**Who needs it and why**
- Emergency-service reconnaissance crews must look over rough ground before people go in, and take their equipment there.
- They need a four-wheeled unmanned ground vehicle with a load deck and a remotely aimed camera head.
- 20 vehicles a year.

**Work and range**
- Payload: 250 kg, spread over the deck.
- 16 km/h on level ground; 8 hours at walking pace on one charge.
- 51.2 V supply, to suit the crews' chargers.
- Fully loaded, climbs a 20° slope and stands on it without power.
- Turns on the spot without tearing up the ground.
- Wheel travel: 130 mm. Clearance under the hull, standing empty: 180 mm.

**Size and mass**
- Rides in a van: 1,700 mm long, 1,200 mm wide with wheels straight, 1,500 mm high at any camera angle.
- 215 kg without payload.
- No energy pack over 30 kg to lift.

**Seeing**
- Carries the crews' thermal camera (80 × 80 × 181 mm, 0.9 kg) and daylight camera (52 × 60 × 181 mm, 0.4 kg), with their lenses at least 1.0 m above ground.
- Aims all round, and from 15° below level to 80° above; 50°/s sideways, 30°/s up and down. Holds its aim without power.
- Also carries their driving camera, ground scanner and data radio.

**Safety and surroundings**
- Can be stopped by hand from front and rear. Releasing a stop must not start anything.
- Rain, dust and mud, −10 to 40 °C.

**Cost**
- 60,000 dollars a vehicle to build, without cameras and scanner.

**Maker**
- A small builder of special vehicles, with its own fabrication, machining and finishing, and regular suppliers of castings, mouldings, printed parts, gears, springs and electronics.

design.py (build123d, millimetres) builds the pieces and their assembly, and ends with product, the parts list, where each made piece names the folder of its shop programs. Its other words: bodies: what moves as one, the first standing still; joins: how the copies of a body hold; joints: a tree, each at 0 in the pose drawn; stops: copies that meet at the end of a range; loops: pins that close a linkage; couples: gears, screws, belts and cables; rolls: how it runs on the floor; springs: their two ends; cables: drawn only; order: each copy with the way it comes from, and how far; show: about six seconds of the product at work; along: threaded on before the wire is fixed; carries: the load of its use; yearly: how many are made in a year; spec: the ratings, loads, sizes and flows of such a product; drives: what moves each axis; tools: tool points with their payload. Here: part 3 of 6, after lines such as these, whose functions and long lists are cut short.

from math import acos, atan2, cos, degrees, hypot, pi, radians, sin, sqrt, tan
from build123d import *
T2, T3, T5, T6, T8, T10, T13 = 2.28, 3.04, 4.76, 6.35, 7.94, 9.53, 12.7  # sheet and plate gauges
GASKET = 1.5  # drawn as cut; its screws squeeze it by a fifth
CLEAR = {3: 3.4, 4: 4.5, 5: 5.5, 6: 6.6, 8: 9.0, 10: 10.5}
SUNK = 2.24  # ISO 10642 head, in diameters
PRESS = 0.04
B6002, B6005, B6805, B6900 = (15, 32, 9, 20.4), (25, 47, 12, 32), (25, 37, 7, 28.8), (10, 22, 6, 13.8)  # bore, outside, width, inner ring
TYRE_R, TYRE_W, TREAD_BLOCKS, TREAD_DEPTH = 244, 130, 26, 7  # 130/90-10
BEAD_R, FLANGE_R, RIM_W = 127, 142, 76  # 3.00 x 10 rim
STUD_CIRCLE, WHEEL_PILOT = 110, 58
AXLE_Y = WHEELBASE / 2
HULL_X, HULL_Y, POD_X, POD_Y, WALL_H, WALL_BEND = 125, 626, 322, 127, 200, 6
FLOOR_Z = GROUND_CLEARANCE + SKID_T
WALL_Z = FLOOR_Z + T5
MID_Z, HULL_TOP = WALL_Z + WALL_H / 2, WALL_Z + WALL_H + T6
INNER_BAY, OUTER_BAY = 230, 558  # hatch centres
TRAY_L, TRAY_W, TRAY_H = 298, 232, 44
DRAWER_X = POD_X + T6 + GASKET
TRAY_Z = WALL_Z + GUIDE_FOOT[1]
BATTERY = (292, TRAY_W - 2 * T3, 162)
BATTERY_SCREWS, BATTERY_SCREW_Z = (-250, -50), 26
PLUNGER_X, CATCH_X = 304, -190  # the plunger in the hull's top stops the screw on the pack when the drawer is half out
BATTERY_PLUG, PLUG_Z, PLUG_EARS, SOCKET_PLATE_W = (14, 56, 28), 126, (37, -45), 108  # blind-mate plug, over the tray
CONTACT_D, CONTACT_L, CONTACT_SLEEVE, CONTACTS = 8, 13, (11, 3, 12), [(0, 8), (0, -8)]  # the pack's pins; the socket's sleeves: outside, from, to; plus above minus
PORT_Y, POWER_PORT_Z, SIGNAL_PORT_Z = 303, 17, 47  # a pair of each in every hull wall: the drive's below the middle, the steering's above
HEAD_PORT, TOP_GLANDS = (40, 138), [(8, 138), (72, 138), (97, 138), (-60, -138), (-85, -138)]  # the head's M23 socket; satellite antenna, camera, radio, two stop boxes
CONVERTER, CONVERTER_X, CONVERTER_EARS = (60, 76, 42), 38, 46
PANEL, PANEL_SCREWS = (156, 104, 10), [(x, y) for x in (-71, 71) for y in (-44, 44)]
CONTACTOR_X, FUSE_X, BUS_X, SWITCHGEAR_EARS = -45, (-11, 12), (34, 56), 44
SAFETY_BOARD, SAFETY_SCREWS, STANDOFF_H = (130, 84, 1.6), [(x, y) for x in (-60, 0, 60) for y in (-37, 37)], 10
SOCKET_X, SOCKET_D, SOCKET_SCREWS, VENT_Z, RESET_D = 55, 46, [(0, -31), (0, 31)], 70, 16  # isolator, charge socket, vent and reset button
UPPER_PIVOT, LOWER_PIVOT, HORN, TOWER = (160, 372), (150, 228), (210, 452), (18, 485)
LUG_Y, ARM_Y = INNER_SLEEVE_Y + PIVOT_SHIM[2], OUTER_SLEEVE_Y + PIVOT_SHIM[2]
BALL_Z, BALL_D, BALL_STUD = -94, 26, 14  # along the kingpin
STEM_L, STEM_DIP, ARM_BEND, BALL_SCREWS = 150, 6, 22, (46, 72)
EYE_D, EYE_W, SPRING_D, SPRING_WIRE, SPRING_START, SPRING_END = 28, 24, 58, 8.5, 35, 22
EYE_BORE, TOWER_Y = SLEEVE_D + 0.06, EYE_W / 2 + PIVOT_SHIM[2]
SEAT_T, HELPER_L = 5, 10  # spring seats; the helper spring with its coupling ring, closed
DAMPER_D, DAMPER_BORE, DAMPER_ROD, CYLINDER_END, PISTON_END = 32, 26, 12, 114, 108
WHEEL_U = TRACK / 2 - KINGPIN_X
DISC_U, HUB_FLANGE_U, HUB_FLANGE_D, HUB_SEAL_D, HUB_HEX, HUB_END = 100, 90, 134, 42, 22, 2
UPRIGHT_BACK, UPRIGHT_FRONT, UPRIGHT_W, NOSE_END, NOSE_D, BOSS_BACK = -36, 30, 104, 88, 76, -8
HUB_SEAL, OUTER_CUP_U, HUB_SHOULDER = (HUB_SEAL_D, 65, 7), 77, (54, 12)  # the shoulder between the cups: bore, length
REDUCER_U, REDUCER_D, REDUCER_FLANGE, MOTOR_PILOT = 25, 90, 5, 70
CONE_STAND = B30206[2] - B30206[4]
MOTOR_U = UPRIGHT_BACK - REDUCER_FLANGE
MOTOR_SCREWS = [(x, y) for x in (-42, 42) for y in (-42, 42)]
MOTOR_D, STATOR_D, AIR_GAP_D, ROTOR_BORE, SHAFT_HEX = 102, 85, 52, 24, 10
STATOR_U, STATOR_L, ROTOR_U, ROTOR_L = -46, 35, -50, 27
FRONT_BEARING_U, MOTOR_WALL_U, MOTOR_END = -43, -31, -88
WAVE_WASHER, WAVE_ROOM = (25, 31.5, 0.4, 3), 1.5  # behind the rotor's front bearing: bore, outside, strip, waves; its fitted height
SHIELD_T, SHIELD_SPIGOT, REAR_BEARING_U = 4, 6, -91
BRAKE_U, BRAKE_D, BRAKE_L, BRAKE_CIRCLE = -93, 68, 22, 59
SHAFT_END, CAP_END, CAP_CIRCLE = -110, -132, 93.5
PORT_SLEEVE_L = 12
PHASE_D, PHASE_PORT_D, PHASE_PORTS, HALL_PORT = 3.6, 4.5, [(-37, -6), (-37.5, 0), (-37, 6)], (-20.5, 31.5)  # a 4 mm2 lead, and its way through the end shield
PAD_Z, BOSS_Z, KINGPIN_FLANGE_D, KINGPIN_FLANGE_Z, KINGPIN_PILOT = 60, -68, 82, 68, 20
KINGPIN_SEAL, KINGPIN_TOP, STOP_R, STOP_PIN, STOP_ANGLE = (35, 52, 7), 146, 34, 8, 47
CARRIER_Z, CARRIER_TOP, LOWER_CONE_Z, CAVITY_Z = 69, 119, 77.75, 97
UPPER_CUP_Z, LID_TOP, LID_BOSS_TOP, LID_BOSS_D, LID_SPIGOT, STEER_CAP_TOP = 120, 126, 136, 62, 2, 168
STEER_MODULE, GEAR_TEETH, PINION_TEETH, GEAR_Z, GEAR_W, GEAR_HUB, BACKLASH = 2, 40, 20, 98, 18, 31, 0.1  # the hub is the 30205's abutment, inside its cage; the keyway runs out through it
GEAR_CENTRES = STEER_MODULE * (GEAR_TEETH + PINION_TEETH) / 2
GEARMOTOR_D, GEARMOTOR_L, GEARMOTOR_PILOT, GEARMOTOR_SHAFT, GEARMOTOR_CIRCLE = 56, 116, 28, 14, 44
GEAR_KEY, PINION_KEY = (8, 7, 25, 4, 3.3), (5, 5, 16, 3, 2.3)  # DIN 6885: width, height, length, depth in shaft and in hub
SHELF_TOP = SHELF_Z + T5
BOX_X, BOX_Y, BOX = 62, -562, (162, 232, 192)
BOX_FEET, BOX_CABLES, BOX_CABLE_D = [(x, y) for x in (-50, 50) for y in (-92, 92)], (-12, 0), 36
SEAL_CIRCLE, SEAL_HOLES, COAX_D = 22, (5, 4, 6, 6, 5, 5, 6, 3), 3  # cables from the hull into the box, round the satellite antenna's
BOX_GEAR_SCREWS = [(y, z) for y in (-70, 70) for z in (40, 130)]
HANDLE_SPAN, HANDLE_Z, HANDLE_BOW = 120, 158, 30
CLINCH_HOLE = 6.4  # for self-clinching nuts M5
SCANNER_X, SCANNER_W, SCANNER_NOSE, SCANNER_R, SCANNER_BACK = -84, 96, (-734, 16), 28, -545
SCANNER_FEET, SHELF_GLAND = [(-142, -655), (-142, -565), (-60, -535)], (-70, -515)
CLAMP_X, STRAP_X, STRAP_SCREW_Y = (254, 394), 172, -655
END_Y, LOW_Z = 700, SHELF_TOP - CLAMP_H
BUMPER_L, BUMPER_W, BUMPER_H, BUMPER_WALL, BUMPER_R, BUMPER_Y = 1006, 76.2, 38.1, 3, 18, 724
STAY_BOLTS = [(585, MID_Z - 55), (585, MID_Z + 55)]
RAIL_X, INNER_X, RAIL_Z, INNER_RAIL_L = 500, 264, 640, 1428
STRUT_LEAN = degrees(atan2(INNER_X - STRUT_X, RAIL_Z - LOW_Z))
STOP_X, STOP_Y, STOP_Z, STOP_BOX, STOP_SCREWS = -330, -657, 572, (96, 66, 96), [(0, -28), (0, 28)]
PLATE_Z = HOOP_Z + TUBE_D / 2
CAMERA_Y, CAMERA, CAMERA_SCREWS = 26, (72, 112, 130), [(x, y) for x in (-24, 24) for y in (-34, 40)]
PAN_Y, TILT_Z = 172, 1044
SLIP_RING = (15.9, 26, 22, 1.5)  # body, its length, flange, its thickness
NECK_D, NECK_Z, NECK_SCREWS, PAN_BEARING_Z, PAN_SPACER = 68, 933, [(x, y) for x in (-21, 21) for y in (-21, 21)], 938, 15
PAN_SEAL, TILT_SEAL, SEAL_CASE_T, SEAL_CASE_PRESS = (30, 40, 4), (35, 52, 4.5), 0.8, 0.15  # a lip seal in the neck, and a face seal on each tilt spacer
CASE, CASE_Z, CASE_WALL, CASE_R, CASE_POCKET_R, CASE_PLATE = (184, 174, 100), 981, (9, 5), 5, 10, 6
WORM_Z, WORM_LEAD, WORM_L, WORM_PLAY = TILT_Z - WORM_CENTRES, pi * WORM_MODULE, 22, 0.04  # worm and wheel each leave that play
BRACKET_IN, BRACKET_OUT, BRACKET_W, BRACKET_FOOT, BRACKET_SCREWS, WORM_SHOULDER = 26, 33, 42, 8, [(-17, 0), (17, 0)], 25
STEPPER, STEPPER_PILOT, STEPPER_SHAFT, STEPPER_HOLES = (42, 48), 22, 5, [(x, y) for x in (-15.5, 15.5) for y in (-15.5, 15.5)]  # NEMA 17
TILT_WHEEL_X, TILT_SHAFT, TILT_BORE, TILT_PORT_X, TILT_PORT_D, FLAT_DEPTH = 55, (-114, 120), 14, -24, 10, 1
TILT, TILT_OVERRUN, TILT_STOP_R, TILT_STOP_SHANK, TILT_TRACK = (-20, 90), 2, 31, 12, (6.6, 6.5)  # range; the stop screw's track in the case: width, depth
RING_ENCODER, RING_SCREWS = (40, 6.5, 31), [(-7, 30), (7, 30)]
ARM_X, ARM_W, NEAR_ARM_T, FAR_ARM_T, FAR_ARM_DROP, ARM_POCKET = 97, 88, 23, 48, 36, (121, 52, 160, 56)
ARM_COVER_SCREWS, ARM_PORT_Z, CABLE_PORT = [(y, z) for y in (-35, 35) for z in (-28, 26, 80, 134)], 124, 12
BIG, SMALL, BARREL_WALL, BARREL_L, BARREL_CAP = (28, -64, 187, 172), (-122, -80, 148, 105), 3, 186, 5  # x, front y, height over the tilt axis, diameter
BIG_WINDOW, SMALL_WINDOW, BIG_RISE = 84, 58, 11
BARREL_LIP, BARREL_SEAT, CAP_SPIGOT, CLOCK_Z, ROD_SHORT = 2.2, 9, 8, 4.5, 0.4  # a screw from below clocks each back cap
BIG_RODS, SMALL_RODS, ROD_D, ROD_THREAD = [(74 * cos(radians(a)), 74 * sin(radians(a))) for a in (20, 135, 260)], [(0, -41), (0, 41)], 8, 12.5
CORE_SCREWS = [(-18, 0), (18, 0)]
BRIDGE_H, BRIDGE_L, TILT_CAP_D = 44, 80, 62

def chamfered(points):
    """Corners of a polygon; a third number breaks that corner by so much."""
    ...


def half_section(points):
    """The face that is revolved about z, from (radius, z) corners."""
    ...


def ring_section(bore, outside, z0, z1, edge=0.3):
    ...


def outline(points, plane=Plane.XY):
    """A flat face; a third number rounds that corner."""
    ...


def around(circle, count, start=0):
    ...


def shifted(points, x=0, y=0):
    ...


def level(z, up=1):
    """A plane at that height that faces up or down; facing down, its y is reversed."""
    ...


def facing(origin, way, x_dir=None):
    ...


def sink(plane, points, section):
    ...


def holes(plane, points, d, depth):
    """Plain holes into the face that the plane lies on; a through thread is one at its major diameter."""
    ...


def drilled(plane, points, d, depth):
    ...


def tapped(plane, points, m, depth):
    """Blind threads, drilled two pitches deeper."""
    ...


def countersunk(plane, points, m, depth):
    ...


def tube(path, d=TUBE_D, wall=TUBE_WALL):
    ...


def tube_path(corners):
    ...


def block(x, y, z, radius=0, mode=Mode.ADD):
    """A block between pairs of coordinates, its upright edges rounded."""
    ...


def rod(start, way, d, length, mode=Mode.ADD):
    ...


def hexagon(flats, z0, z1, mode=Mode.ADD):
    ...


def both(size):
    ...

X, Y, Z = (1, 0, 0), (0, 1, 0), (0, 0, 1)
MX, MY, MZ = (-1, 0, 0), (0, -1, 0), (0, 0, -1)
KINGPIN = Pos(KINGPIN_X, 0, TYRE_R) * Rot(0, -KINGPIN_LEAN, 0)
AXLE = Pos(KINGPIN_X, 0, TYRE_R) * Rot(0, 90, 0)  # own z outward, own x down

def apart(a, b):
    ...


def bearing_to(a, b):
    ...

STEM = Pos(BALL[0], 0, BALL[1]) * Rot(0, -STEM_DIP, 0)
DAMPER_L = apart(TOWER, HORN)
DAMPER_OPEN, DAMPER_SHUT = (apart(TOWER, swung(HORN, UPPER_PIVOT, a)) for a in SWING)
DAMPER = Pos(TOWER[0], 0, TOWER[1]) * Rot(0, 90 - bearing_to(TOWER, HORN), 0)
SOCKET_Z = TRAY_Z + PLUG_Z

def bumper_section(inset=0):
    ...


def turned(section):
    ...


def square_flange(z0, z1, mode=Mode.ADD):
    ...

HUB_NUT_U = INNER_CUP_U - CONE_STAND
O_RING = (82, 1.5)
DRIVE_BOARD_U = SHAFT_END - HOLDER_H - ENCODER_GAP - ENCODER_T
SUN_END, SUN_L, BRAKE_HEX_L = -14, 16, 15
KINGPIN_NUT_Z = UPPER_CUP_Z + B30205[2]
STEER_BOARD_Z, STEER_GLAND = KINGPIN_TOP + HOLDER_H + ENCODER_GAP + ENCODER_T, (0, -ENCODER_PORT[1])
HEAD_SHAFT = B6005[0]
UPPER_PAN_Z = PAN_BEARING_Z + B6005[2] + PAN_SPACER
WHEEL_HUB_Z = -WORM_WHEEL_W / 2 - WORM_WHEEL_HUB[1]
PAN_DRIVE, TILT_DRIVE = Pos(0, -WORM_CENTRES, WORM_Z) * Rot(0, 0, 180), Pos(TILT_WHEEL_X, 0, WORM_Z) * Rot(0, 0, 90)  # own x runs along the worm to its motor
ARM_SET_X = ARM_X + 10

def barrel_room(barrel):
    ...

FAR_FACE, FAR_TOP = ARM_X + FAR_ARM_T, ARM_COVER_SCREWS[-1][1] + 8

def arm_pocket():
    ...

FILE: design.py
def make_far_arm():
    """Hollow: the camera cables climb inside it."""
    with BuildPart() as arm:
        extrude(outline([(ARM_X, -FAR_ARM_DROP), (FAR_FACE, -FAR_ARM_DROP), (FAR_FACE, FAR_TOP), (ARM_X + 22, FAR_TOP + 6, 10), (ARM_X + 12, BIG[2]), (ARM_X - 30, BIG[2]), (ARM_X - 30, 108), (ARM_X, 108, 16)], Plane.XZ), ARM_W / 2, both=True)
        barrel_room(BIG)
        outer = facing((FAR_FACE, 0, 0), X)
        extrude(arm_pocket(), ARM_POCKET[0] - FAR_FACE, mode=Mode.SUBTRACT)
        holes(outer, [(0, 0)], HEAD_SHAFT + 0.02, FAR_ARM_T)
        holes(outer, [(0, ARM_PORT_Z)], CABLE_PORT, FAR_FACE - BIG[0])
        tapped(outer, ARM_COVER_SCREWS, 4, 9)
        holes(outer, [(0, TILT_STOP_R)], 6, FAR_ARM_T)  # stop screw
        drilled(facing((ARM_POCKET[0], 0, 0), X), [(0, TILT_STOP_R)], CLEAR[6], TILT_STOP_SHANK)
        holes(level(-FAR_ARM_DROP, -1), [(ARM_SET_X, 0)], 6, FAR_ARM_DROP)
    return arm.part


def make_arm_cover():
    with BuildPart() as cover:
        block(both(ARM_W), (-FAR_ARM_DROP, FAR_TOP), (0, T3), 3)
        holes(level(T3), ARM_COVER_SCREWS, CLEAR[4], T3)
    return cover.part


def make_arm_gasket():
    """Under the arm cover"""
    _, width, height, middle = ARM_POCKET
    with BuildPart() as gasket:
        block(both(ARM_W), (-FAR_ARM_DROP, FAR_TOP), (0, GASKET), 3)
        block(both(width), (middle - height / 2, middle + height / 2), (0, GASKET), 11, Mode.SUBTRACT)
        holes(level(GASKET), ARM_COVER_SCREWS, CLEAR[4], GASKET)
    return gasket.part


BRIDGE_ANGLE, BRIDGE_SPAN = bearing_to(SMALL[:3:2], BIG[:3:2]), apart(SMALL[:3:2], BIG[:3:2])


def make_bridge():
    """Joins the barrels; own x runs from the small one's axis to the big one's."""
    with BuildPart() as bridge:
        block((0, BRIDGE_SPAN), both(BRIDGE_H), both(BRIDGE_L))
        for x, barrel in ((0, SMALL), (BRIDGE_SPAN, BIG)):
            holes(level(BRIDGE_L / 2), [(x, 0)], barrel[3], BRIDGE_L)
        holes(facing((BRIDGE_SPAN, 0, 0), X), [(0, 0)], CABLE_PORT, BRIDGE_SPAN)
    return bridge.part


ARM_PORT_ANGLE = -degrees(acos(sqrt(1 - ((BIG[2] - ARM_PORT_Z) / (BIG[3] / 2)) ** 2)))
BIG_PORTS, SMALL_PORTS = [(180 + BRIDGE_ANGLE, CABLE_PORT), (ARM_PORT_ANGLE, 2 * CABLE_PORT)], [(BRIDGE_ANGLE, CABLE_PORT)]


def barrel_tube(barrel, ports):
    """Own z runs forward from the tilt axis, own y is up."""
    front, radius, seat = -barrel[1] - BARREL_CAP, barrel[3] / 2, barrel[3] / 2 - BARREL_LIP
    tube(tube_path([(0, 0, front - BARREL_L), (0, 0, front)]), barrel[3], BARREL_WALL)
    for z, up in ((front, 1), (front - BARREL_L, -1)):  # seats of the caps
        sink(level(z, up), [(0, 0)], [(0, 0), (seat + 0.5, 0), (seat, -0.5), (seat, -BARREL_SEAT), (0, -BARREL_SEAT)])
    for angle, d in ports:
        way = Vector(cos(radians(angle)), sin(radians(angle)))
        holes(Plane(way * radius, z_dir=way), [(0, 0)], d, 10)
    holes(facing((0, -radius, front - BARREL_L + CLOCK_Z), MY), [(0, 0)], CLEAR[3], 5)


def make_big_barrel():
    with BuildPart() as barrel:
        barrel_tube(BIG, BIG_PORTS)
    return barrel.part


def make_small_barrel():
    with BuildPart() as barrel:
        barrel_tube(SMALL, SMALL_PORTS)
    return barrel.part


def cap_section(barrel):
    outside, spigot = barrel[3] / 2, barrel[3] / 2 - BARREL_LIP - 0.2
    return [(0, 0), (spigot - 4, 0), (spigot - 4, -CAP_SPIGOT), (spigot, -CAP_SPIGOT, 0.5), (spigot, 0), (outside, 0), (outside, BARREL_CAP, 1.5), (0, BARREL_CAP)]


def barrel_cap(barrel, rods):
    revolve(half_section(cap_section(barrel)), Axis.Z)
    countersunk(level(BARREL_CAP), rods, 4, BARREL_CAP)


def clock_face(barrel):
    """The underside of a back cap's spigot, at the screw that clocks it."""
    return facing((0, BARREL_LIP + 0.2 - barrel[3] / 2, -CLOCK_Z), MY)


def make_big_front():
    with BuildPart() as cap:
        barrel_cap(BIG, BIG_RODS)
        holes(level(BARREL_CAP), [(0, BIG_RISE)], BIG_WINDOW, BARREL_CAP)
    return cap.part


def make_big_back():
    """Faces backward, so its pattern is the front's mirrored"""
    with BuildPart() as cap:
        barrel_cap(BIG, [(-x, y) for x, y in BIG_RODS])
        countersunk(level(BARREL_CAP), shifted(CORE_SCREWS, y=BIG_RISE), 4, BARREL_CAP)
        holes(clock_face(BIG), [(0, 0)], 3, 5)
    return cap.part


def make_small_front():
    with BuildPart() as cap:
        barrel_cap(SMALL, SMALL_RODS)
        holes(level(BARREL_CAP), [(0, 0)], SMALL_WINDOW, BARREL_CAP)
    return cap.part


def make_small_back():
    with BuildPart() as cap:
        barrel_cap(SMALL, SMALL_RODS + CORE_SCREWS)
        holes(clock_face(SMALL), [(0, 0)], 3, 5)
    return cap.part


ROD_L = BARREL_L - ROD_SHORT


def make_tie_rod():
    """Shorter than its barrel, so that it draws both caps onto the barrel's ends"""
    with BuildPart() as tie:
        rod((0, 0, 0), Z, ROD_D, ROD_L)
        for z, up in ((0, -1), (ROD_L, 1)):
            tapped(level(z, up), [(0, 0)], 4, ROD_THREAD)
    return tie.part


TILT_CAP = [(0, -5), ((HEAD_SHAFT + 0.02 + PRESS) / 2, -5, 0.5), ((HEAD_SHAFT + 0.02 + PRESS) / 2, 0), (TILT_CAP_D / 2, 0), (TILT_CAP_D / 2, 5, 1.5), (0, 5)]


def make_tilt_cap():
    return turned(TILT_CAP)


# ================================================================ standard parts
CAP_HEAD = {3: (5.5, 2.5), 4: (7, 3), 5: (8.5, 4), 6: (10, 5), 8: (13, 6), 10: (16, 8)}  # head, key
BUTTON_HEAD = {3: (5.7, 1.65, 2), 4: (7.6, 2.2, 2.5), 5: (9.5, 2.75, 3), 6: (10.5, 3.3, 4), 8: (14, 4.4, 5)}  # head, height, key
LOCK_NUT = {5: (8, 4.7, 6.2), 10: (16, 8.4, 11.4)}  # flats, hexagon, height


def screw(head, m, length, key, top):
    with BuildPart() as piece:
        revolve(half_section([(0, -length), (m / 2, -length, 0.1 * m), *head, (0, top)]), Axis.Z)
        hexagon(key, top - 0.35 * m, top, Mode.SUBTRACT)
    return piece.part


def cap_screw(m, length):
    head, key = CAP_HEAD[m]
    return screw([(m / 2, 0), (head / 2, 0), (head / 2, m, 0.08 * m)], m, length, key, m)


def button_screw(m, length):
    head, height, key = BUTTON_HEAD[m]
    return screw([(m / 2, 0), (head / 2, 0), (head / 2, 0.2 * height), (0.41 * head, 0.65 * height), (0.25 * head, height)], m, length, key, height)


def sunk_screw(m, length):
    return screw([(m / 2, (1 - SUNK) * m / 2), (SUNK * m / 2, 0)], m, length, BUTTON_HEAD[m][2], 0)


def set_screw(m, length):
    return screw([(m / 2, 0)], m, length, m / 2, 0)


def deck_screw():
    return screw([(2.4, 0), (4.55, 0), (4.55, 2.3), (3.05, 3.98)], 4.8, 13, 3, 3.98)


def lock_nut(m):
    flats, hex_h, height = LOCK_NUT[m]
    with BuildPart() as nut:
        hexagon(flats, 0, hex_h)
        revolve(half_section([(0, hex_h), (0.47 * flats, hex_h), (0.4 * flats, height), (0, height)]), Axis.Z)
        holes(level(height), [(0, 0)], m, height)
    return nut.part


def clinch_nut():
    return turned([(2.5, -0.9), (CLINCH_HOLE / 2, -0.9), (CLINCH_HOLE / 2, 0), (4.35, 0), (4.35, 2), (2.5, 2)])


def slotted_nut(thread, outside):
    """DIN 981."""
    with BuildPart() as nut:
        revolve(half_section([(thread / 2, 0), (outside / 2 - 3, 0), (outside / 2, 1.7), (outside / 2, 7), (thread / 2, 7)]), Axis.Z)
        with PolarLocations(outside / 2, 4):
            Box(4, 5, 14, mode=Mode.SUBTRACT)
    return nut.part


def pin(d, z0, z1, edge):
    return turned([(0, z0), (d / 2, z0, edge), (d / 2, z1, edge), (0, z1)])


GLANDS = {12: (15, 16.7, 22, 6.5), 20: (24, 25, 28, 12)}  # flats, cap, height, bore


def gland(thread):
    flats, cap, height, bore = GLANDS[thread]
    with BuildPart() as piece:
        revolve(half_section([(0, -8), (thread / 2, -8), (thread / 2, 5.5), (cap / 2, 5.5), (cap / 2, height - 5), (thread / 2, height), (0, height)]), Axis.Z)
        hexagon(flats, 0, 3.5)
        holes(level(height), [(0, 0)], bore, height + 8)
    return piece.part


def wall_socket(port):
    """Keyed; it screws into the hull and comes with its leads."""
    thread, flats, coupling, end = port[:4]
    with BuildPart() as socket:
        rod((0, 0, 0), MZ, thread, 8)
        hexagon(flats, 0, 4)
        rod((0, 0, 4), Z, coupling, end - 4)
    return socket.part


def cable_plug(port):
    _, _, coupling, mouth, nut, end, lead = port
    return turned([(coupling / 2, 6), (nut / 2, 6, 0.5), (nut / 2, mouth + 6, 1), (nut / 2 - 2, mouth + 6), (nut / 2 - 2, end - 10), (lead / 2 + 2, end), (0, end), (0, mouth), (coupling / 2, mouth)])


def inner_ring(bearing):
    return turned(ring_section(bearing[0], bearing[3], 0, bearing[2], 0.2))


def outer_ring(bearing):
    return turned(ring_section(bearing[3] + 0.6, bearing[1], 0, bearing[2], 0.2))


def wave_washer():
    """Preloads both rotor bearings by the front outer ring, which slides in its seat. It is drawn 0.2 into that ring"""
    bore, outside, strip, waves = WAVE_WASHER
    rise = WAVE_ROOM + 0.2 - strip
    with BuildPart() as washer:
        rims = [Edge.make_spline([(x, y, rise * sin(k * pi / 8) ** 2) for k, (x, y) in enumerate(around(d, 8 * waves))], periodic=True) for d in (bore, outside)]
        extrude(Face.make_surface_from_curves(*rims), strip, dir=Z)
    return washer.part


def raceway(bearing, z):
    _, outside, overall, _, cup = bearing
    return outside / 2 - 3 - 0.26 * (z - overall + cup)


def cone(bearing):
    """With its rollers; z = 0 is its back face."""
    bore, _, overall, width, cup = bearing
    rib, start = raceway(bearing, overall - cup) - 2.7, overall - cup + 0.5
    return turned([(bore / 2, 0, 0.6), (rib, 0), (rib, start), (raceway(bearing, start) - 0.05, start), (raceway(bearing, width) - 0.05, width), (bore / 2, width, 0.6)])


def cup(bearing):
    _, outside, overall, _, width = bearing
    return turned([(raceway(bearing, overall - width), overall - width), (outside / 2, overall - width), (outside / 2, overall, 0.5), (raceway(bearing, overall), overall)])


def lip_seal(seal):
    shaft, outside, width = seal
    return turned([(shaft / 2, 0), (outside / 2, 0), (outside / 2, width), (outside / 2 - 2, width), (outside / 2 - 2, 2), (shaft / 2 + 2, 2), (shaft / 2 + 2, width - 1), (shaft / 2, width - 1)])


def face_seal_case(seal):
    """Pressed on the spacer, and turns with it."""
    shaft, outside, width = seal
    bore = (shaft - SEAL_CASE_PRESS) / 2
    return turned([(bore, 0.6), (shaft / 2 + SEAL_CASE_T, 0.6), (shaft / 2 + SEAL_CASE_T, width - SEAL_CASE_T), (outside / 2 - SEAL_CASE_T, width - SEAL_CASE_T), (outside / 2 - SEAL_CASE_T, 1), (outside / 2, 1), (outside / 2, width), (bore, width)])


def face_seal_lip(seal):
    """Runs on the face at z = 0."""
    shaft, outside, width = seal
    inner, back = shaft / 2 + SEAL_CASE_T, width - SEAL_CASE_T
    return turned([(inner, 1), (inner + 1.5, 1), (inner + 1.5, 2.5), (outside / 2 - 3, 0), (outside / 2 - 2, 0), (inner + 3, back), (inner, back)])


def port_sleeve():
    """Keeps a motor lead off the edges of its hole"""
    return turned(ring_section(PHASE_D + 0.1, PHASE_PORT_D + PRESS, 0, PORT_SLEEVE_L, 0.1))


def o_ring():
    """Drawn as sold; its groove squeezes it by 23%."""
    with BuildPart() as ring:
        Torus(sum(O_RING) / 2, O_RING[1] / 2)
    return ring.part


def gear_key():
    width, height, length = GEAR_KEY[:3]
    with BuildPart() as key:
        with BuildSketch(Plane.YZ):
            SlotOverall(length, width, rotation=90)
        extrude(amount=height)
    return key.part


def standoff():
    with BuildPart() as post:
        hexagon(5.5, 0, STANDOFF_H)
        rod((0, 0, 0), MZ, 3, 4.5)
        holes(level(STANDOFF_H), [(0, 0)], 3, 7)
    return post.part


# ================================================================ bought units
def rim():
    """Pressed steel, 3.00 x 10, four studs."""
    side, wall, well = RIM_W / 2, 3, BEAD_R - 14
    outside = [(FLANGE_R, side + 9), (FLANGE_R, side + 3), (FLANGE_R - 4, side), (BEAD_R, side), (BEAD_R, side - 14), (well, side - 22)]
    inside = [(FLANGE_R - wall, side + 9), (FLANGE_R - wall, side + 5), (FLANGE_R - 5.5, side + wall), (BEAD_R - 1, side + wall), (BEAD_R - wall, side + 1), (BEAD_R - wall, side - 12.5), (well - wall, side - 20.5)]
    whole = lambda half: [(r, WHEEL_U + u) for r, u in half] + [(r, WHEEL_U - u) for r, u in half[::-1]]
    with BuildPart() as wheel:
        revolve(half_section(whole(outside) + whole(inside)[::-1]), Axis.Z)
        revolve(half_section([(WHEEL_PILOT / 2, DISC_U), (74, DISC_U), (well - 1, DISC_U - 10), (well - 1, DISC_U - 6), (74, DISC_U + 4), (WHEEL_PILOT / 2, DISC_U + 4)]), Axis.Z)
        holes(level(DISC_U + 4), around(STUD_CIRCLE, 4, 45), 11, 4)
    return wheel.part


def tyre():
    """Block tread; own z = 0 is its middle."""
    side, bulge, wall = RIM_W / 2, TYRE_W / 2, 10
    shoulder = (TYRE_R - 24, bulge - 7)
    with BuildPart() as piece:
        with BuildSketch(Plane.XZ):
            with BuildLine():
                for s in (-1, 1):
                    Polyline((FLANGE_R + 1, s * side), (BEAD_R, s * side), (BEAD_R, s * (side - wall)), (FLANGE_R + 4, s * (side - wall)))
                    ThreePointArc((FLANGE_R + 1, s * side), (190, s * bulge), (shoulder[0], s * shoulder[1]))
                    ThreePointArc((FLANGE_R + 4, s * (side - wall)), (190, s * (bulge - wall + 3)), (shoulder[0] - 10, s * (shoulder[1] - 4)))
                ThreePointArc((shoulder[0], -shoulder[1]), (TYRE_R, 0), shoulder)
                ThreePointArc((shoulder[0] - 10, 4 - shoulder[1]), (TYRE_R - TREAD_DEPTH - 7, 0), (shoulder[0] - 10, shoulder[1] - 4))
            make_face()
        revolve(axis=Axis.Z)
        grooves = [Solid.revolve(half_section([(r, u - 3), (TYRE_R + 1, u - 3), (TYRE_R + 1, u + 3), (r, u + 3)]), 360, Axis.Z) for r, u in ((TYRE_R - 8, -16), (TYRE_R - 8, 16), (TYRE_R - 16, -40), (TYRE_R - 16, 40))]
        add(grooves, mode=Mode.SUBTRACT)
        cuts = [([(TYRE_R - TREAD_DEPTH, -15), (TYRE_R + 2, -15), (TYRE_R + 2, 15), (TYRE_R - TREAD_DEPTH, 15)], 0.5)]
        cuts += [([(TYRE_R - TREAD_DEPTH, s * 17), (TYRE_R + 2, s * 17), (TYRE_R + 2, s * 70), (TYRE_R - 40, s * 70), (TYRE_R - 26, s * 54), (TYRE_R - 15, s * 40)], 0) for s in (-1, 1)]
        add([Solid.extrude(half_section(points), (0, 11, 0)).moved(Rot(0, 0, 360 * (k + phase) / TREAD_BLOCKS) * Pos(0, -5.5)) for points, phase in cuts for k in range(TREAD_BLOCKS)], mode=Mode.SUBTRACT)
    return piece.part

def reducer_ring():
    with BuildPart() as ring:
        square_flange(MOTOR_U, UPRIGHT_BACK)
        rod((0, 0, UPRIGHT_BACK), Z, REDUCER_D - 0.04, REDUCER_U - UPRIGHT_BACK)
        revolve(half_section([(0, MOTOR_U), (MOTOR_PILOT / 2, MOTOR_U), (MOTOR_PILOT / 2, MOTOR_WALL_U + 0.5), (12, MOTOR_WALL_U + 0.5), (12, -25), (38, -25), (38, 20), (20, 20), (20, REDUCER_U), (0, REDUCER_U)]), Axis.Z, mode=Mode.SUBTRACT)
        holes(level(UPRIGHT_BACK), MOTOR_SCREWS, CLEAR[8], REDUCER_FLANGE)
    return ring.part


def reducer_carrier():
    """Both planet stages, without their teeth."""
    with BuildPart() as carrier:
        revolve(half_section([(0, SUN_END + 0.5), (36, SUN_END + 0.5), (36, 19.8), (19.95, 19.8), (19.95, REDUCER_U - 0.5), (0, REDUCER_U - 0.5)]), Axis.Z)
        for x, y in around(48.6, 3):
            rod((x, y, -24.8), Z, 27, 11.5)
        hexagon(HUB_HEX, HUB_END - 0.5, REDUCER_U, Mode.SUBTRACT)
    return carrier.part


def reducer_sun():
    with BuildPart() as sun:
        rod((0, 0, SUN_END), MZ, 21, SUN_L)
        hexagon(SHAFT_HEX, SUN_END - SUN_L, SUN_END, Mode.SUBTRACT)
    return sun.part


def stator():
    low, r0, r1 = STATOR_U - STATOR_L, AIR_GAP_D / 2, STATOR_D / 2 - 0.02
    return turned([(r0 + 2, low, 1), (r1 - 1, low, 1), (r1 - 1, low + 4), (r1, low + 4), (r1, STATOR_U), (r0 + 2, STATOR_U), (r0 + 2, ROTOR_U), (r0, ROTOR_U), (r0, low + 4), (r0 + 2, low + 4)])


def rotor():
    return turned(ring_section(ROTOR_BORE, AIR_GAP_D - 1.2, ROTOR_U - ROTOR_L, ROTOR_U))


def brake():
    back = BRAKE_U - BRAKE_L
    with BuildPart() as body:
        revolve(half_section([(12, BRAKE_U), (BRAKE_D / 2, BRAKE_U), (BRAKE_D / 2, back, 0.5), (12, back), (12, BRAKE_U - 8.1), (26, BRAKE_U - 8.1), (26, BRAKE_U - 3.9), (12, BRAKE_U - 3.9)]), Axis.Z)
        holes(level(BRAKE_U), around(BRAKE_CIRCLE, 3), CLEAR[4], BRAKE_L)
    return body.part


def brake_disc():
    with BuildPart() as disc:
        rod((0, 0, SHAFT_END + BRAKE_HEX_L), MZ, 20, BRAKE_HEX_L - 1)
        rod((0, 0, BRAKE_U - 4), MZ, 50, 4)
        hexagon(SHAFT_HEX, SHAFT_END, BRAKE_U, Mode.SUBTRACT)
    return disc.part


GEARMOTOR_HOLES = around(GEARMOTOR_CIRCLE, 4, 45)


def gearmotor_case():
    """Gear head, flat motor and slim brake. The brake closes with those of the wheels, and holds 50 N m at the kingpin."""
    r, top = GEARMOTOR_D / 2, LID_TOP + GEARMOTOR_L
    with BuildPart() as case:
        revolve(half_section([(9.05, LID_TOP - 3), (GEARMOTOR_PILOT / 2 - 0.02, LID_TOP - 3), (GEARMOTOR_PILOT / 2 - 0.02, LID_TOP), (r, LID_TOP, 0.5), (r, LID_TOP + 62), (r - 2, LID_TOP + 62), (r - 2, LID_TOP + 64), (r, LID_TOP + 64), (r, top - 14), (r - 5, top - 14), (r - 5, top, 2), (0, top), (0, LID_TOP + 20), (9.05, LID_TOP + 20)]), Axis.Z)
        holes(level(LID_TOP, -1), GEARMOTOR_HOLES, 5, 11)
    return case.part


def gearmotor_output():
    width, height, length, depth, _ = PINION_KEY
    with BuildPart() as shaft:
        rod((0, 0, GEAR_Z), Z, GEARMOTOR_SHAFT, GEAR_W)
        rod((0, 0, GEAR_Z + GEAR_W), Z, 18, LID_TOP + 19.9 - GEAR_Z - GEAR_W)
        block((0, GEARMOTOR_SHAFT / 2 - depth + height), both(width), (GEAR_Z + 1, GEAR_Z + 1 + length))
    return shaft.part


BALL_TONGUE = 10


def ball_socket():
    with BuildPart() as socket:
        revolve(half_section([(0, -17), (19, -17, 3), (19, 7, 2), (0, 7)]), Axis.Z)
        block((-BALL_SCREWS[1] - 13, -10), (-14, 14), (-T10 / 2 - BALL_TONGUE, -T10 / 2), 6)
        Sphere(BALL_D / 2 + 0.05, mode=Mode.SUBTRACT)
        rod((0, 0, 5), Z, 23.6, 2, Mode.SUBTRACT)
        countersunk(level(-T10 / 2 - BALL_TONGUE, -1), [(-d, 0) for d in BALL_SCREWS], 8, BALL_TONGUE)
    return socket.part


BALL_THREAD = (BOSS_Z - BALL_Z, BOSS_Z - BALL_Z + 20)


def ball_stud():
    with BuildPart() as stud:
        Sphere(BALL_D / 2)
        rod((0, 0, 0), Z, BALL_STUD, BALL_THREAD[1])
        hexagon(22, BALL_THREAD[0] - 6, BALL_THREAD[0])
    return stud.part


def damper_eye(z, bore):
    rod((0, -EYE_W / 2 + 0.1, z), Y, EYE_D, EYE_W - 0.2)
    rod((0, -EYE_W / 2, z), Y, bore, EYE_W, Mode.SUBTRACT)


def damper_body():
    r = DAMPER_D / 2
    with BuildPart() as body:
        revolve(half_section([(0, 8), (10, 8), (10, 25), (r, 29), (r, SPRING_START - SEAT_T), (SPRING_D / 2, SPRING_START - SEAT_T, 1), (SPRING_D / 2, SPRING_START), (r, SPRING_START), (r, CYLINDER_END), (DAMPER_ROD / 2 + 0.05, CYLINDER_END),
                              (DAMPER_ROD / 2 + 0.05, PISTON_END), (DAMPER_BORE / 2, PISTON_END), (DAMPER_BORE / 2, 31), (8, 27), (8, 20), (0, 20)]), Axis.Z)
        damper_eye(0, EYE_BORE)
    return body.part


def damper_rod():
    """The piston ends the droop, the buffer under the spring seat the bump."""
    piston, buffer, seat = PISTON_END - (DAMPER_OPEN - DAMPER_L), CYLINDER_END + DAMPER_L - DAMPER_SHUT, DAMPER_L - SPRING_END
    with BuildPart() as piece:
        revolve(half_section([(0, piston - 8), (7.5, piston - 8), (7.5, piston - 2), (DAMPER_BORE / 2 - 0.1, piston), (DAMPER_ROD / 2, piston), (DAMPER_ROD / 2, buffer), (14, buffer, 2), (14, seat), (SPRING_D / 2, seat), (SPRING_D / 2, seat + SEAT_T, 2), (10, seat + SEAT_T), (10, DAMPER_L - 9), (0, DAMPER_L - 9)]), Axis.Z)
        damper_eye(DAMPER_L, EYE_BORE)
    return piece.part


def coil_spring():
    """It carries the empty vehicle as drawn; under the payload the front wheels keep half of their rise."""
    return flat_ring((SPRING_D - 2 * SPRING_WIRE, SPRING_D, DAMPER_L - SPRING_END - SPRING_START - HELPER_L))


def helper_spring():
    """Flat wire, closed while the wheel carries; it opens to keep the coil spring seated when the wheel hangs."""
    return flat_ring((SPRING_D - 2 * SPRING_WIRE, SPRING_D, HELPER_L))


def cased_unit(size, radius, screws, m=4):
    """A closed housing that stands on z = 0, with tapped holes in that face."""
    with BuildPart() as unit:
        block(both(size[0]), both(size[1]), (0, size[2]), radius)
        chamfer(unit.faces().sort_by(Axis.Z)[-1].edges(), radius / 3)
        holes(level(0, -1), [(x, -y) for x, y in screws], m, 10)
    return unit.part


def eared_unit(size, ears, studs=(), stud_h=14):
    """A housing with two screw ears, 4 thick, and terminal studs on top."""
    with BuildPart() as unit:
        block(both(size[0]), both(size[1]), (0, size[2]), 3)
        block(both(min(size[0], 18)), both(2 * ears + 14), (0, 4), 3)
        holes(level(4), [(0, -ears), (0, ears)], CLEAR[4], 4)
        for x, y in studs:
            rod((x, y, size[2]), Z, 8, stud_h)
            rod((x, y, size[2]), Z, 14, 6)
    return unit.part


CONTACTOR, FUSE, BUS = (44, 68, 72), (22, 72, 22), (18, 76, 14)
CONTACTOR_STUDS, FUSE_STUDS, BUS_STUDS = [(0, -18), (0, 18)], [(0, -25), (0, 25)], [(0, y) for y in (-27, -9, 9, 27)]
BATTERY_END = -TRAY_L + 1


def battery():
    length, width, height = BATTERY
    with BuildPart() as pack:
        extrude(outline([(y, T3 + z, 6) for y, z in ((-width / 2, 0), (width / 2, 0), (width / 2, height), (-width / 2, height))], Plane.YZ.offset(BATTERY_END)), length)
        block((BATTERY_END - BATTERY_PLUG[0], BATTERY_END), both(BATTERY_PLUG[1]), (PLUG_Z - BATTERY_PLUG[2] / 2, PLUG_Z + BATTERY_PLUG[2] / 2), 3)  # blind-mate plug
        for y, z in CONTACTS:  # hollow pins, dead until the pack is switched on
            rod((BATTERY_END - BATTERY_PLUG[0], y, PLUG_Z + z), MX, CONTACT_D, CONTACT_L)
            rod((BATTERY_END - BATTERY_PLUG[0], y, PLUG_Z + z), MX, 3.6, CONTACT_L, Mode.SUBTRACT)
        block((BATTERY_END + 20, BATTERY_END + 70), both(110), (T3 + height - 32, T3 + height - 8), 6, Mode.SUBTRACT)  # hand hold
        block((BATTERY_END + 40, BATTERY_END + 70), both(110), (T3 + height - 8, T3 + height), 6, Mode.SUBTRACT)
        holes(level(T3 + height), [(CATCH_X, 0)], 5, 12)
        for s in (-1, 1):
            holes(Plane((0, s * width / 2, BATTERY_SCREW_Z), X, (0, s, 0)), [(x, 0) for x in BATTERY_SCREWS], 4, 10)
    return pack.part


SOCKET_DEPTH, SHROUD, SHROUD_WALL = DRAWER_X + BATTERY_END - BATTERY_PLUG[0] - T5 / 2, 10, 3
SOCKET_LEADS = 8


def battery_socket():
    """Stands on the socket plate; its funnel leads the plug in as the drawer shuts. Its contacts lie deep, behind pegs that keep a finger out"""
    _, width, height = BATTERY_PLUG
    with BuildPart() as socket:
        block(both(width + 2 * SHROUD_WALL), both(height + 2 * SHROUD_WALL), (0, SOCKET_DEPTH + SHROUD), 2)
        block((PLUG_EARS[1] - 6, PLUG_EARS[0] + 6), both(14), (0, 4), 3)
        block(both(width + 1), both(height + 1), (SOCKET_DEPTH - 1, SOCKET_DEPTH + SHROUD), mode=Mode.SUBTRACT)
        chamfer(socket.faces().sort_by(Axis.Z)[-1].inner_wires()[0].edges(), 1.5)
        holes(level(4), [(x, 0) for x in PLUG_EARS], CLEAR[4], 4)
        sleeve, start, end = CONTACT_SLEEVE
        sink(level(0), CONTACTS, [(1.5, start), (sleeve / 2, start), (sleeve / 2, end), (CONTACT_D / 2 + 0.2, end), (CONTACT_D / 2 + 0.2, SOCKET_DEPTH - 2), (CONTACT_D / 2 + 1.7, SOCKET_DEPTH - 0.5), (0.5, SOCKET_DEPTH - 0.5), (1.5, SOCKET_DEPTH - 3)])
        for s in (-1, 1):  # ways of the leads to the sleeves
            holes(facing((s * width, 0, SOCKET_LEADS), (s, 0, 0)), [(y, 0) for _, y in CONTACTS], 8.5, width - CONTACT_D / 2)
    return socket.part


def panel_unit(knob):
    """Flange on the outside of the tail plate, body through it."""
    with BuildPart() as unit:
        block((-28, 28), (-38, 38), (0, 4), 8)
        rod((0, 0, 0), MZ, SOCKET_D, 44)
        rod((0, 0, 4), Z, 44, 8 if knob else 20)
        if knob:
            block((-22, 22), (-6, 6), (12, 30), 4)
        holes(level(4), SOCKET_SCREWS, CLEAR[4], 4)
    return unit.part


PLUNGER_THREAD = 18


def plunger():
    """Its spring holds the pin down; the knob lifts it by 6 to let the drawer out. Drawn as one piece"""
    with BuildPart() as unit:
        revolve(half_section([(0, -PLUNGER_THREAD - 6), (3, -PLUNGER_THREAD - 6, 0.5), (3, -PLUNGER_THREAD), (6, -PLUNGER_THREAD), (6, 14), (12.5, 19), (12.5, 26, 3), (0, 26)]), Axis.Z)
        hexagon(17, 0, 6)
    return unit.part


def reset_button():
    """Arms the stop circuit again"""
    return turned([(0, -30), (6.5, -30), (6.5, -12), (RESET_D / 2, -12), (RESET_D / 2, 0), (10, 0), (10, 3, 1), (6, 3), (6, 4.5, 0.5), (0, 4.5)])


def stop_box():
    """Own z is up, the button faces -y."""
    x, y, z = STOP_BOX
    with BuildPart() as box:
        extrude(outline([(a, b, 6) for a, b in ((-x / 2, -z / 2), (x / 2, -z / 2), (x / 2, z / 2), (-x / 2, z / 2))], Plane.XZ), y / 2, both=True)
        extrude(outline([(a, b, 3) for a, b in ((-x / 2 + 12, -z / 2 + 8), (x / 2 - 8, -z / 2 + 8), (x / 2 - 8, z / 2 - 8), (-x / 2 + 12, z / 2 - 8))], Plane.XZ.offset(y / 2)), 3)
        holes(facing((-x / 2, 0, 0), MX), STOP_SCREWS, 5, 10)
        with BuildSketch(Plane.XZ.offset(y / 2 - 12)):  # seam of the lid
            Rectangle(x, z)
            RectangleRounded(x - 2, z - 2, 5, mode=Mode.SUBTRACT)
        extrude(amount=1.5, mode=Mode.SUBTRACT)
        for s in (-1, 1):  # the lid's screws
            for height in (-24, 24):
                rod((s * x / 2, 5 - y / 2, height), (s, 0, 0), 6, 1.5)
    return box.part


def stop_button():
    return turned([(0, 0), (14, 0), (14, 8), (10, 8), (10, 16), (20, 16, 1), (20, 24), (15, 28), (6, 29), (6, 28), (0, 28)])


def bow_handle():
    half = HANDLE_SPAN / 2 + 8
    with BuildPart() as handle:
        with BuildSketch(Plane.XZ):
            with BuildLine():
                Polyline((half, 12), (half, 0), (half - 16, 0), (half - 16, 12))
                Polyline((-half, 12), (-half, 0), (16 - half, 0), (16 - half, 12))
                ThreePointArc((-half, 12), (0, HANDLE_BOW + 6), (half, 12))
                ThreePointArc((16 - half, 12), (0, HANDLE_BOW - 2), (half - 16, 12))
            make_face()
        extrude(amount=7, both=True)
        holes(level(HANDLE_BOW), [(x, 0) for x in both(HANDLE_SPAN)], CLEAR[5], HANDLE_BOW)
        holes(level(HANDLE_BOW), [(x, 0) for x in both(HANDLE_SPAN)], 10, HANDLE_BOW - 8)
    return handle.part


def scanner():
    """Stands on the shelf at z = 0; its round nose looks at the ground ahead."""
    (nose_y, nose_z), left, right = SCANNER_NOSE, SCANNER_X - SCANNER_W / 2, SCANNER_X + SCANNER_W / 2
    with BuildPart() as unit:
        extrude(outline([(nose_y, 0), (SCANNER_BACK, 0), (SCANNER_BACK, 34, 8), (nose_y, nose_z + SCANNER_R - 4)], Plane.YZ.offset(left)), SCANNER_W)
        rod((left, nose_y, nose_z), X, 2 * SCANNER_R, SCANNER_W)
        rod((left - 4, nose_y, nose_z), X, 30, 4)
        extrude(outline([(nose_y - 26, 6, 4), (nose_y - 8, 4), (-600, 44, 4), (-600, 72, 4), (nose_y - 26, 26, 4)], Plane.YZ.offset(right)), 10)
        for x, y in SCANNER_FEET:
            block((x - 8, x + 12), (y - 12, y + 8), (0, 4), 3)
        holes(level(4), SCANNER_FEET, CLEAR[4], 4)
    return unit.part


def bumper_plug():
    """Its ribs are drawn as they sit, bent back to the tube's bore"""
    with BuildPart() as plug:
        extrude(outline(bumper_section()), 3)
        extrude(outline(bumper_section(BUMPER_WALL)), -14)
        extrude(outline(bumper_section(BUMPER_WALL + 3)), -14, mode=Mode.SUBTRACT)
    return plug.part


def tube_plug(d, wall):
    """Its thin skirt is drawn as moulded, wider than the tube's bore"""
    bore = d / 2 - wall
    return turned([(0, 0), (bore - 1.5, 0), (bore - 1.5, -12), (bore - 0.5, -12), (bore + 0.25, -9), (bore + 0.25, 0), (d / 2, 0), (d / 2, 1.5, 0.5), (0, 1.5)])


def cable_bush():
    """Lines the port through both barrels and the bridge"""
    outside, length = CABLE_PORT / 2, BRIDGE_SPAN - (BIG[3] + SMALL[3]) / 2 + 2 * BARREL_WALL + 2
    return turned([(outside - 1.2, -length), (outside + PRESS / 2, -length, 0.5), (outside + PRESS / 2, 0), (outside + 1.2, 0), (outside + 1.2, 1.5), (outside - 1.2, 1.5, 0.5)])


def cable_seal():
    """Keeps the box's rain out of the hull. It is drawn as moulded, wider than its hole, and its barb catches under the shelf"""
    r, grip = BOX_CABLE_D / 2, T3 + T5
    with BuildPart() as seal:
        revolve(half_section([(0, -grip - 3), (r - 0.5, -grip - 3), (r + 1, -grip), (r + 0.4, -grip), (r + 0.4, 0), (r + 3, 0), (r + 3, 3, 1), (0, 3)]), Axis.Z)
        for at, d in zip(around(SEAL_CIRCLE, len(SEAL_HOLES)), SEAL_HOLES):
            holes(level(3), [at], d, grip + 6)
        holes(level(3), [(0, 0)], COAX_D, grip + 6)
    return seal.part


def flat_ring(size):
    return turned([p[:2] for p in ring_section(size[0], size[1], 0, size[2])])


def vent():
    """Lets the shut hull or head breathe as it warms and cools"""
    with BuildPart() as plug:
        rod((0, 0, 0), MZ, 12, 8)
        hexagon(17, 0, 6)
    return plug.part


CAMERA_LENSES = [(34, 46), (97, 40)]  # below the top, diameter


def driving_camera():
    """Hangs from z = 0 and looks toward -y."""
    with BuildPart() as camera:
        block(both(CAMERA[0]), both(CAMERA[1]), (-CAMERA[2], 0), 6)
        for drop, d in CAMERA_LENSES:
            rod((0, -CAMERA[1] / 2, -drop), Y, d, 5, Mode.SUBTRACT)
        holes(level(0), CAMERA_SCREWS, 4, 10)
    return camera.part


def whip():
    return turned([(0, -12), (6, -12), (6, 0), (11, 0), (11, 14, 2), (8, 14), (8, 166, 3), (0, 166)])


def gnss_antenna():
    return turned([(0, -12), (6, -12), (6, 0), (22, 0), (22, 14, 4), (9, 14), (9, 50, 3), (0, 50)])


def stepper_case():
    side, length = STEPPER
    with BuildPart() as case:
        extrude(outline(chamfered([(x, y, 4) for x, y in ((-side / 2, -side / 2), (side / 2, -side / 2), (side / 2, side / 2), (-side / 2, side / 2))])), length)
        revolve(half_section([(8.5, -2), (STEPPER_PILOT / 2, -2), (STEPPER_PILOT / 2, 0), (8.5, 0)]), Axis.Z)
        holes(level(0, -1), [(0, 0)], STEPPER_SHAFT + 0.1, length - 4)
        holes(level(0, -1), STEPPER_HOLES, 3, 6)
    return case.part


def ring_encoder():
    outside, height, inside = RING_ENCODER
    with BuildPart() as head:
        rod((0, 0, 0), Z, outside, height)
        block((-12, 12), (0, RING_SCREWS[0][1] + 5), (0, height), 3)
        holes(level(height), [(0, 0)], inside + 0.6, height)
        holes(level(height), RING_SCREWS, 3, height)
    return head.part


def encoder_ring():
    return turned(ring_section(HEAD_SHAFT + 0.05, RING_ENCODER[2], 0, WORM_Z + WHEEL_HUB_Z - UPPER_PAN_Z - B6005[2]))


def slip_ring_case():
    body, length, flange, rim = SLIP_RING
    return turned([(0, -length), (body / 2, -length, 0.5), (body / 2, 0), (flange / 2, 0), (flange / 2, rim), (4.05, rim), (4.05, 3 - length), (0, 3 - length)])


def slip_ring_rotor():
    """Its own leads take it round."""
    return pin(8, 3.1 - SLIP_RING[1], SLIP_RING[3] + 0.5, 0.3)


def circlip(size):
    groove, thickness, _ = size
    with BuildPart() as clip:
        revolve(half_section([p[:2] for p in ring_section(groove, groove + 6, 0, thickness)]), Axis.Z)
        block((-2, 2), (-groove, 0), (0, thickness), mode=Mode.SUBTRACT)
    return clip.part


def bezel(d):
    r = d / 2
    return turned([(r - 4, -2), (r, -2), (r, BARREL_CAP), (r - 2, BARREL_CAP), (r - 4, 3), (r - 1.5, 3), (r - 1.5, 0), (r - 4, 0)])


def window(d):
    return pin(d - 3, 0, 3, 0.2)


def camera_core(body, lens):
    """Stands on a barrel's back cap."""
    with BuildPart() as core:
        block(both(body[0]), both(body[1]), (0, body[2]), 8)
        revolve(half_section([(0, body[2]), (lens / 2 - 8, body[2]), (lens / 2, body[2] + 25), (lens / 2, BARREL_L - 5), (lens / 2 - 4, BARREL_L - 5), (0, BARREL_L - 12)]), Axis.Z)
        holes(level(0, -1), CORE_SCREWS, 4, 10)
    return core.part


BIG_CORE, SMALL_CORE = (80, 80, 90), (52, 60, 110)


# ================================================================ where every copy lies
def on(plane, points=((0, 0),), frame=Location()):
    return [frame * plane.location * Pos(x, y) for x, y in points]


def each(frames, places):
    return [frame * place for frame in frames for place in places]


HERE, HALF_TURN, FLIPPED = Location(), Rot(0, 0, 180), Rot(180, 0, 0)
CORNER_NAMES = ["front left", "front right", "rear left", "rear right"]
SIDES = [HERE, HALF_TURN]  # left and right, or rear and front
AXLES = [Pos(0, -AXLE_Y), Pos(0, AXLE_Y)]
CORNERS = each(AXLES, SIDES)
OUTWARD = [-1, 1, 1, -1]  # the way along a corner's own y to the vehicle's nearer end
KINGPINS, DRIVES, DAMPERS, STEMS = (each(CORNERS, [frame]) for frame in (KINGPIN, AXLE, DAMPER, STEM))
WALLS = each([Pos(0, 0, MID_Z)], [FLIPPED, HALF_TURN, HERE, Rot(0, 180, 0)])
DRAWERS, HEAD = each(SIDES, [Pos(DRAWER_X, 0, TRAY_Z)]), Pos(0, PAN_Y, 0)
DRAWER_FACES = each(SIDES, on(facing((DRAWER_X + T3, 0, MID_Z), X)))
YOKE, WORM_DRIVES = HEAD * Pos(0, 0, TILT_Z), each([HEAD], [PAN_DRIVE, TILT_DRIVE])
BOX_AT, PANEL_AT = Pos(BOX_X, BOX_Y, SHELF_TOP), Pos(0, INNER_BAY, WALL_Z + PANEL[2])
STAY_SEALS = each(SIDES, [facing((s * (HULL_X - T5), y, z), (-s, 0, 0)).location for s in (1, -1) for y, z in STAY_BOLTS])
BATTERY_SOCKETS = each(SIDES, on(facing((T5 / 2, 0, SOCKET_Z), X)))
STOP_BOXES = each(SIDES, [Pos(STOP_X, STOP_Y, STOP_Z)])
BARRELS = [YOKE * facing((b[0], 0, b[2]), MY).location for b in (BIG, SMALL)]
FRONTS = [at * Pos(0, 0, -b[1] - BARREL_CAP) for at, b in zip(BARRELS, (BIG, SMALL))]
BACKS = [at * Pos(0, 0, -BARREL_L) * Rot(0, 180, 0) for at in FRONTS]
WORMS = each(WORM_DRIVES[:1], on(facing((0, 0, 0), X, MY))) + each(WORM_DRIVES[1:], on(facing((0, 0, 0), X, Z)))
STEPPERS = each(WORM_DRIVES, on(facing((BRACKET_OUT, 0, 0), X)))
CLAMPS = each(SIDES, [at for x in CLAMP_X for s in (-1, 1) for at in on(facing((s * x, END_Y, LOW_Z), X))])
STRAP_CLAMP = facing((STRAP_X, -END_Y, LOW_Z), MX).location
TAIL = facing((0, HULL_Y + T5, MID_Z), Y)
PINION_AT = Pos(-GEAR_CENTRES, 0, 0) * Rot(0, 0, 180 / PINION_TEETH)
CONVERTERS, SWITCHGEAR = [Pos(x, -INNER_BAY, WALL_Z) for x in (-CONVERTER_X, CONVERTER_X)], [PANEL_AT * Pos(x, 0) for x in (CONTACTOR_X, *FUSE_X, *BUS_X)]
BOX_WALLS = [BOX_AT * facing((s * (BOX[0] / 2 - T3), 0, 85), (-s, 0, 0)).location for s in (1, -1)]
BOX_GEAR_HOLES = shifted(BOX_GEAR_SCREWS, y=-85)


def upright_plate(y, z=0):
    """A plate in the xz plane, from y toward -y."""
    return facing((0, y, z), MY).location


def along_y(point, y, way):
    return facing((point[0], y, point[1]), (0, way, 0)).location


def through_bolts(points, grip, way):
    """Heads (way 1) toward the vehicle's middle, where the bolts draw out clear of the bumpers; nuts (way -1) toward its ends."""
    return [corner * along_y(point, -way * out * grip, -way * out) for corner, out in zip(CORNERS, OUTWARD) for point in points]


def wall_ports(z):
    """The drive's and the steering's, at each corner."""
    return [facing((x, y, MID_Z + s * z), (x, 0, 0), Y).location for y in (-PORT_Y, PORT_Y) for x in (HULL_X, -HULL_X) for s in (-1, 1)]


def leaning(s, y):
    return Pos(s * INNER_X, y, RAIL_Z) * Rot(0, 0, 90 - 90 * s) * Rot(0, STRUT_LEAN, 0)


PIVOTS = (UPPER_PIVOT, LOWER_PIVOT)
HUB_BEARINGS = each(DRIVES, [Pos(0, 0, OUTER_CUP_U + CONE_STAND) * FLIPPED, Pos(0, 0, HUB_NUT_U)])
KINGPIN_BEARINGS = each(KINGPINS, [Pos(0, 0, LOWER_CONE_Z), Pos(0, 0, KINGPIN_NUT_Z) * FLIPPED])
ROTOR_BEARINGS = each(DRIVES, [Pos(0, 0, FRONT_BEARING_U), Pos(0, 0, REAR_BEARING_U)])
PAN_BEARINGS = each([HEAD], [Pos(0, 0, PAN_BEARING_Z), Pos(0, 0, UPPER_PAN_Z)])
TILT_BEARINGS = [at for s in (-1, 1) for at in on(facing((s * CASE[0] / 2, 0, 0), (-s, 0, 0)), frame=YOKE)]
WORM_BEARINGS = each(WORMS, [Pos(0, 0, -WORM_SHOULDER - B6900[2]), Pos(0, 0, WORM_SHOULDER)])
ENCODER_BOARDS = [at for drive, kingpin in zip(DRIVES, KINGPINS) for at in (drive * Pos(0, 0, DRIVE_BOARD_U) * Rot(0, 0, -90), kingpin * Pos(0, 0, STEER_BOARD_Z) * FLIPPED)]
RING_ENCODERS = [HEAD * Pos(0, 0, CASE_Z), YOKE * facing((CASE_WALL[0] - CASE[0] / 2, 0, 0), X, MZ).location]
WORM_WHEELS = [HEAD * Pos(0, 0, WORM_Z), YOKE * facing((TILT_WHEEL_X, 0, 0), MX, MY).location]
TILT_SEALS = [YOKE * facing((s * CASE[0] / 2, 0, 0), (s, 0, 0)).location for s in (-1, 1)]
WINDOWS = [FRONTS[0] * Pos(0, BIG_RISE), FRONTS[1]]
CAMERA_AT = Pos(0, CAMERA_Y, PLATE_Z)
MAGNET_HOLDERS = [at for drive, kingpin in zip(DRIVES, KINGPINS) for at in (drive * Pos(0, 0, SHAFT_END) * FLIPPED, kingpin * Pos(0, 0, KINGPIN_TOP))]
POWER_PORTS, SIGNAL_PORTS = wall_ports(POWER_PORT_Z) + on(level(HULL_TOP), [HEAD_PORT]), wall_ports(SIGNAL_PORT_Z)
HORN_PINS = [corner * along_y(HORN, 0, out) for corner, out in zip(CORNERS, OUTWARD)]

PLACES = {
    "Hull floor": [Pos(0, 0, FLOOR_Z)],
    "Hull top": [Pos(0, 0, HULL_TOP - T6)],
    "Hull wall": WALLS,
    "Hull nose": [upright_plate(-HULL_Y, MID_Z)],
    "Hull tail": [upright_plate(HULL_Y + T5, MID_Z)],
    "Bulkhead": each(AXLES, [upright_plate(s * (LUG_Y + T10 / 2) + T5 / 2, MID_Z) for s in (-1, 1)]),
    "Socket plate": on(facing((-T5 / 2, 0, MID_Z), X)),
    "Pivot lug": each(CORNERS, [upright_plate(-LUG_Y), upright_plate(LUG_Y + T10)]),
    "Damper tower": each(AXLES, [upright_plate(-TOWER_Y, HULL_TOP), upright_plate(TOWER_Y + T10, HULL_TOP)]),
    "Drawer frame": each(SIDES, on(facing((POD_X, 0, MID_Z), X))),
    "Drawer gasket": each(SIDES, on(facing((POD_X + T6, 0, MID_Z), X))),
    "Drawer front": each(SIDES, on(facing((DRAWER_X, 0, MID_Z), X))),
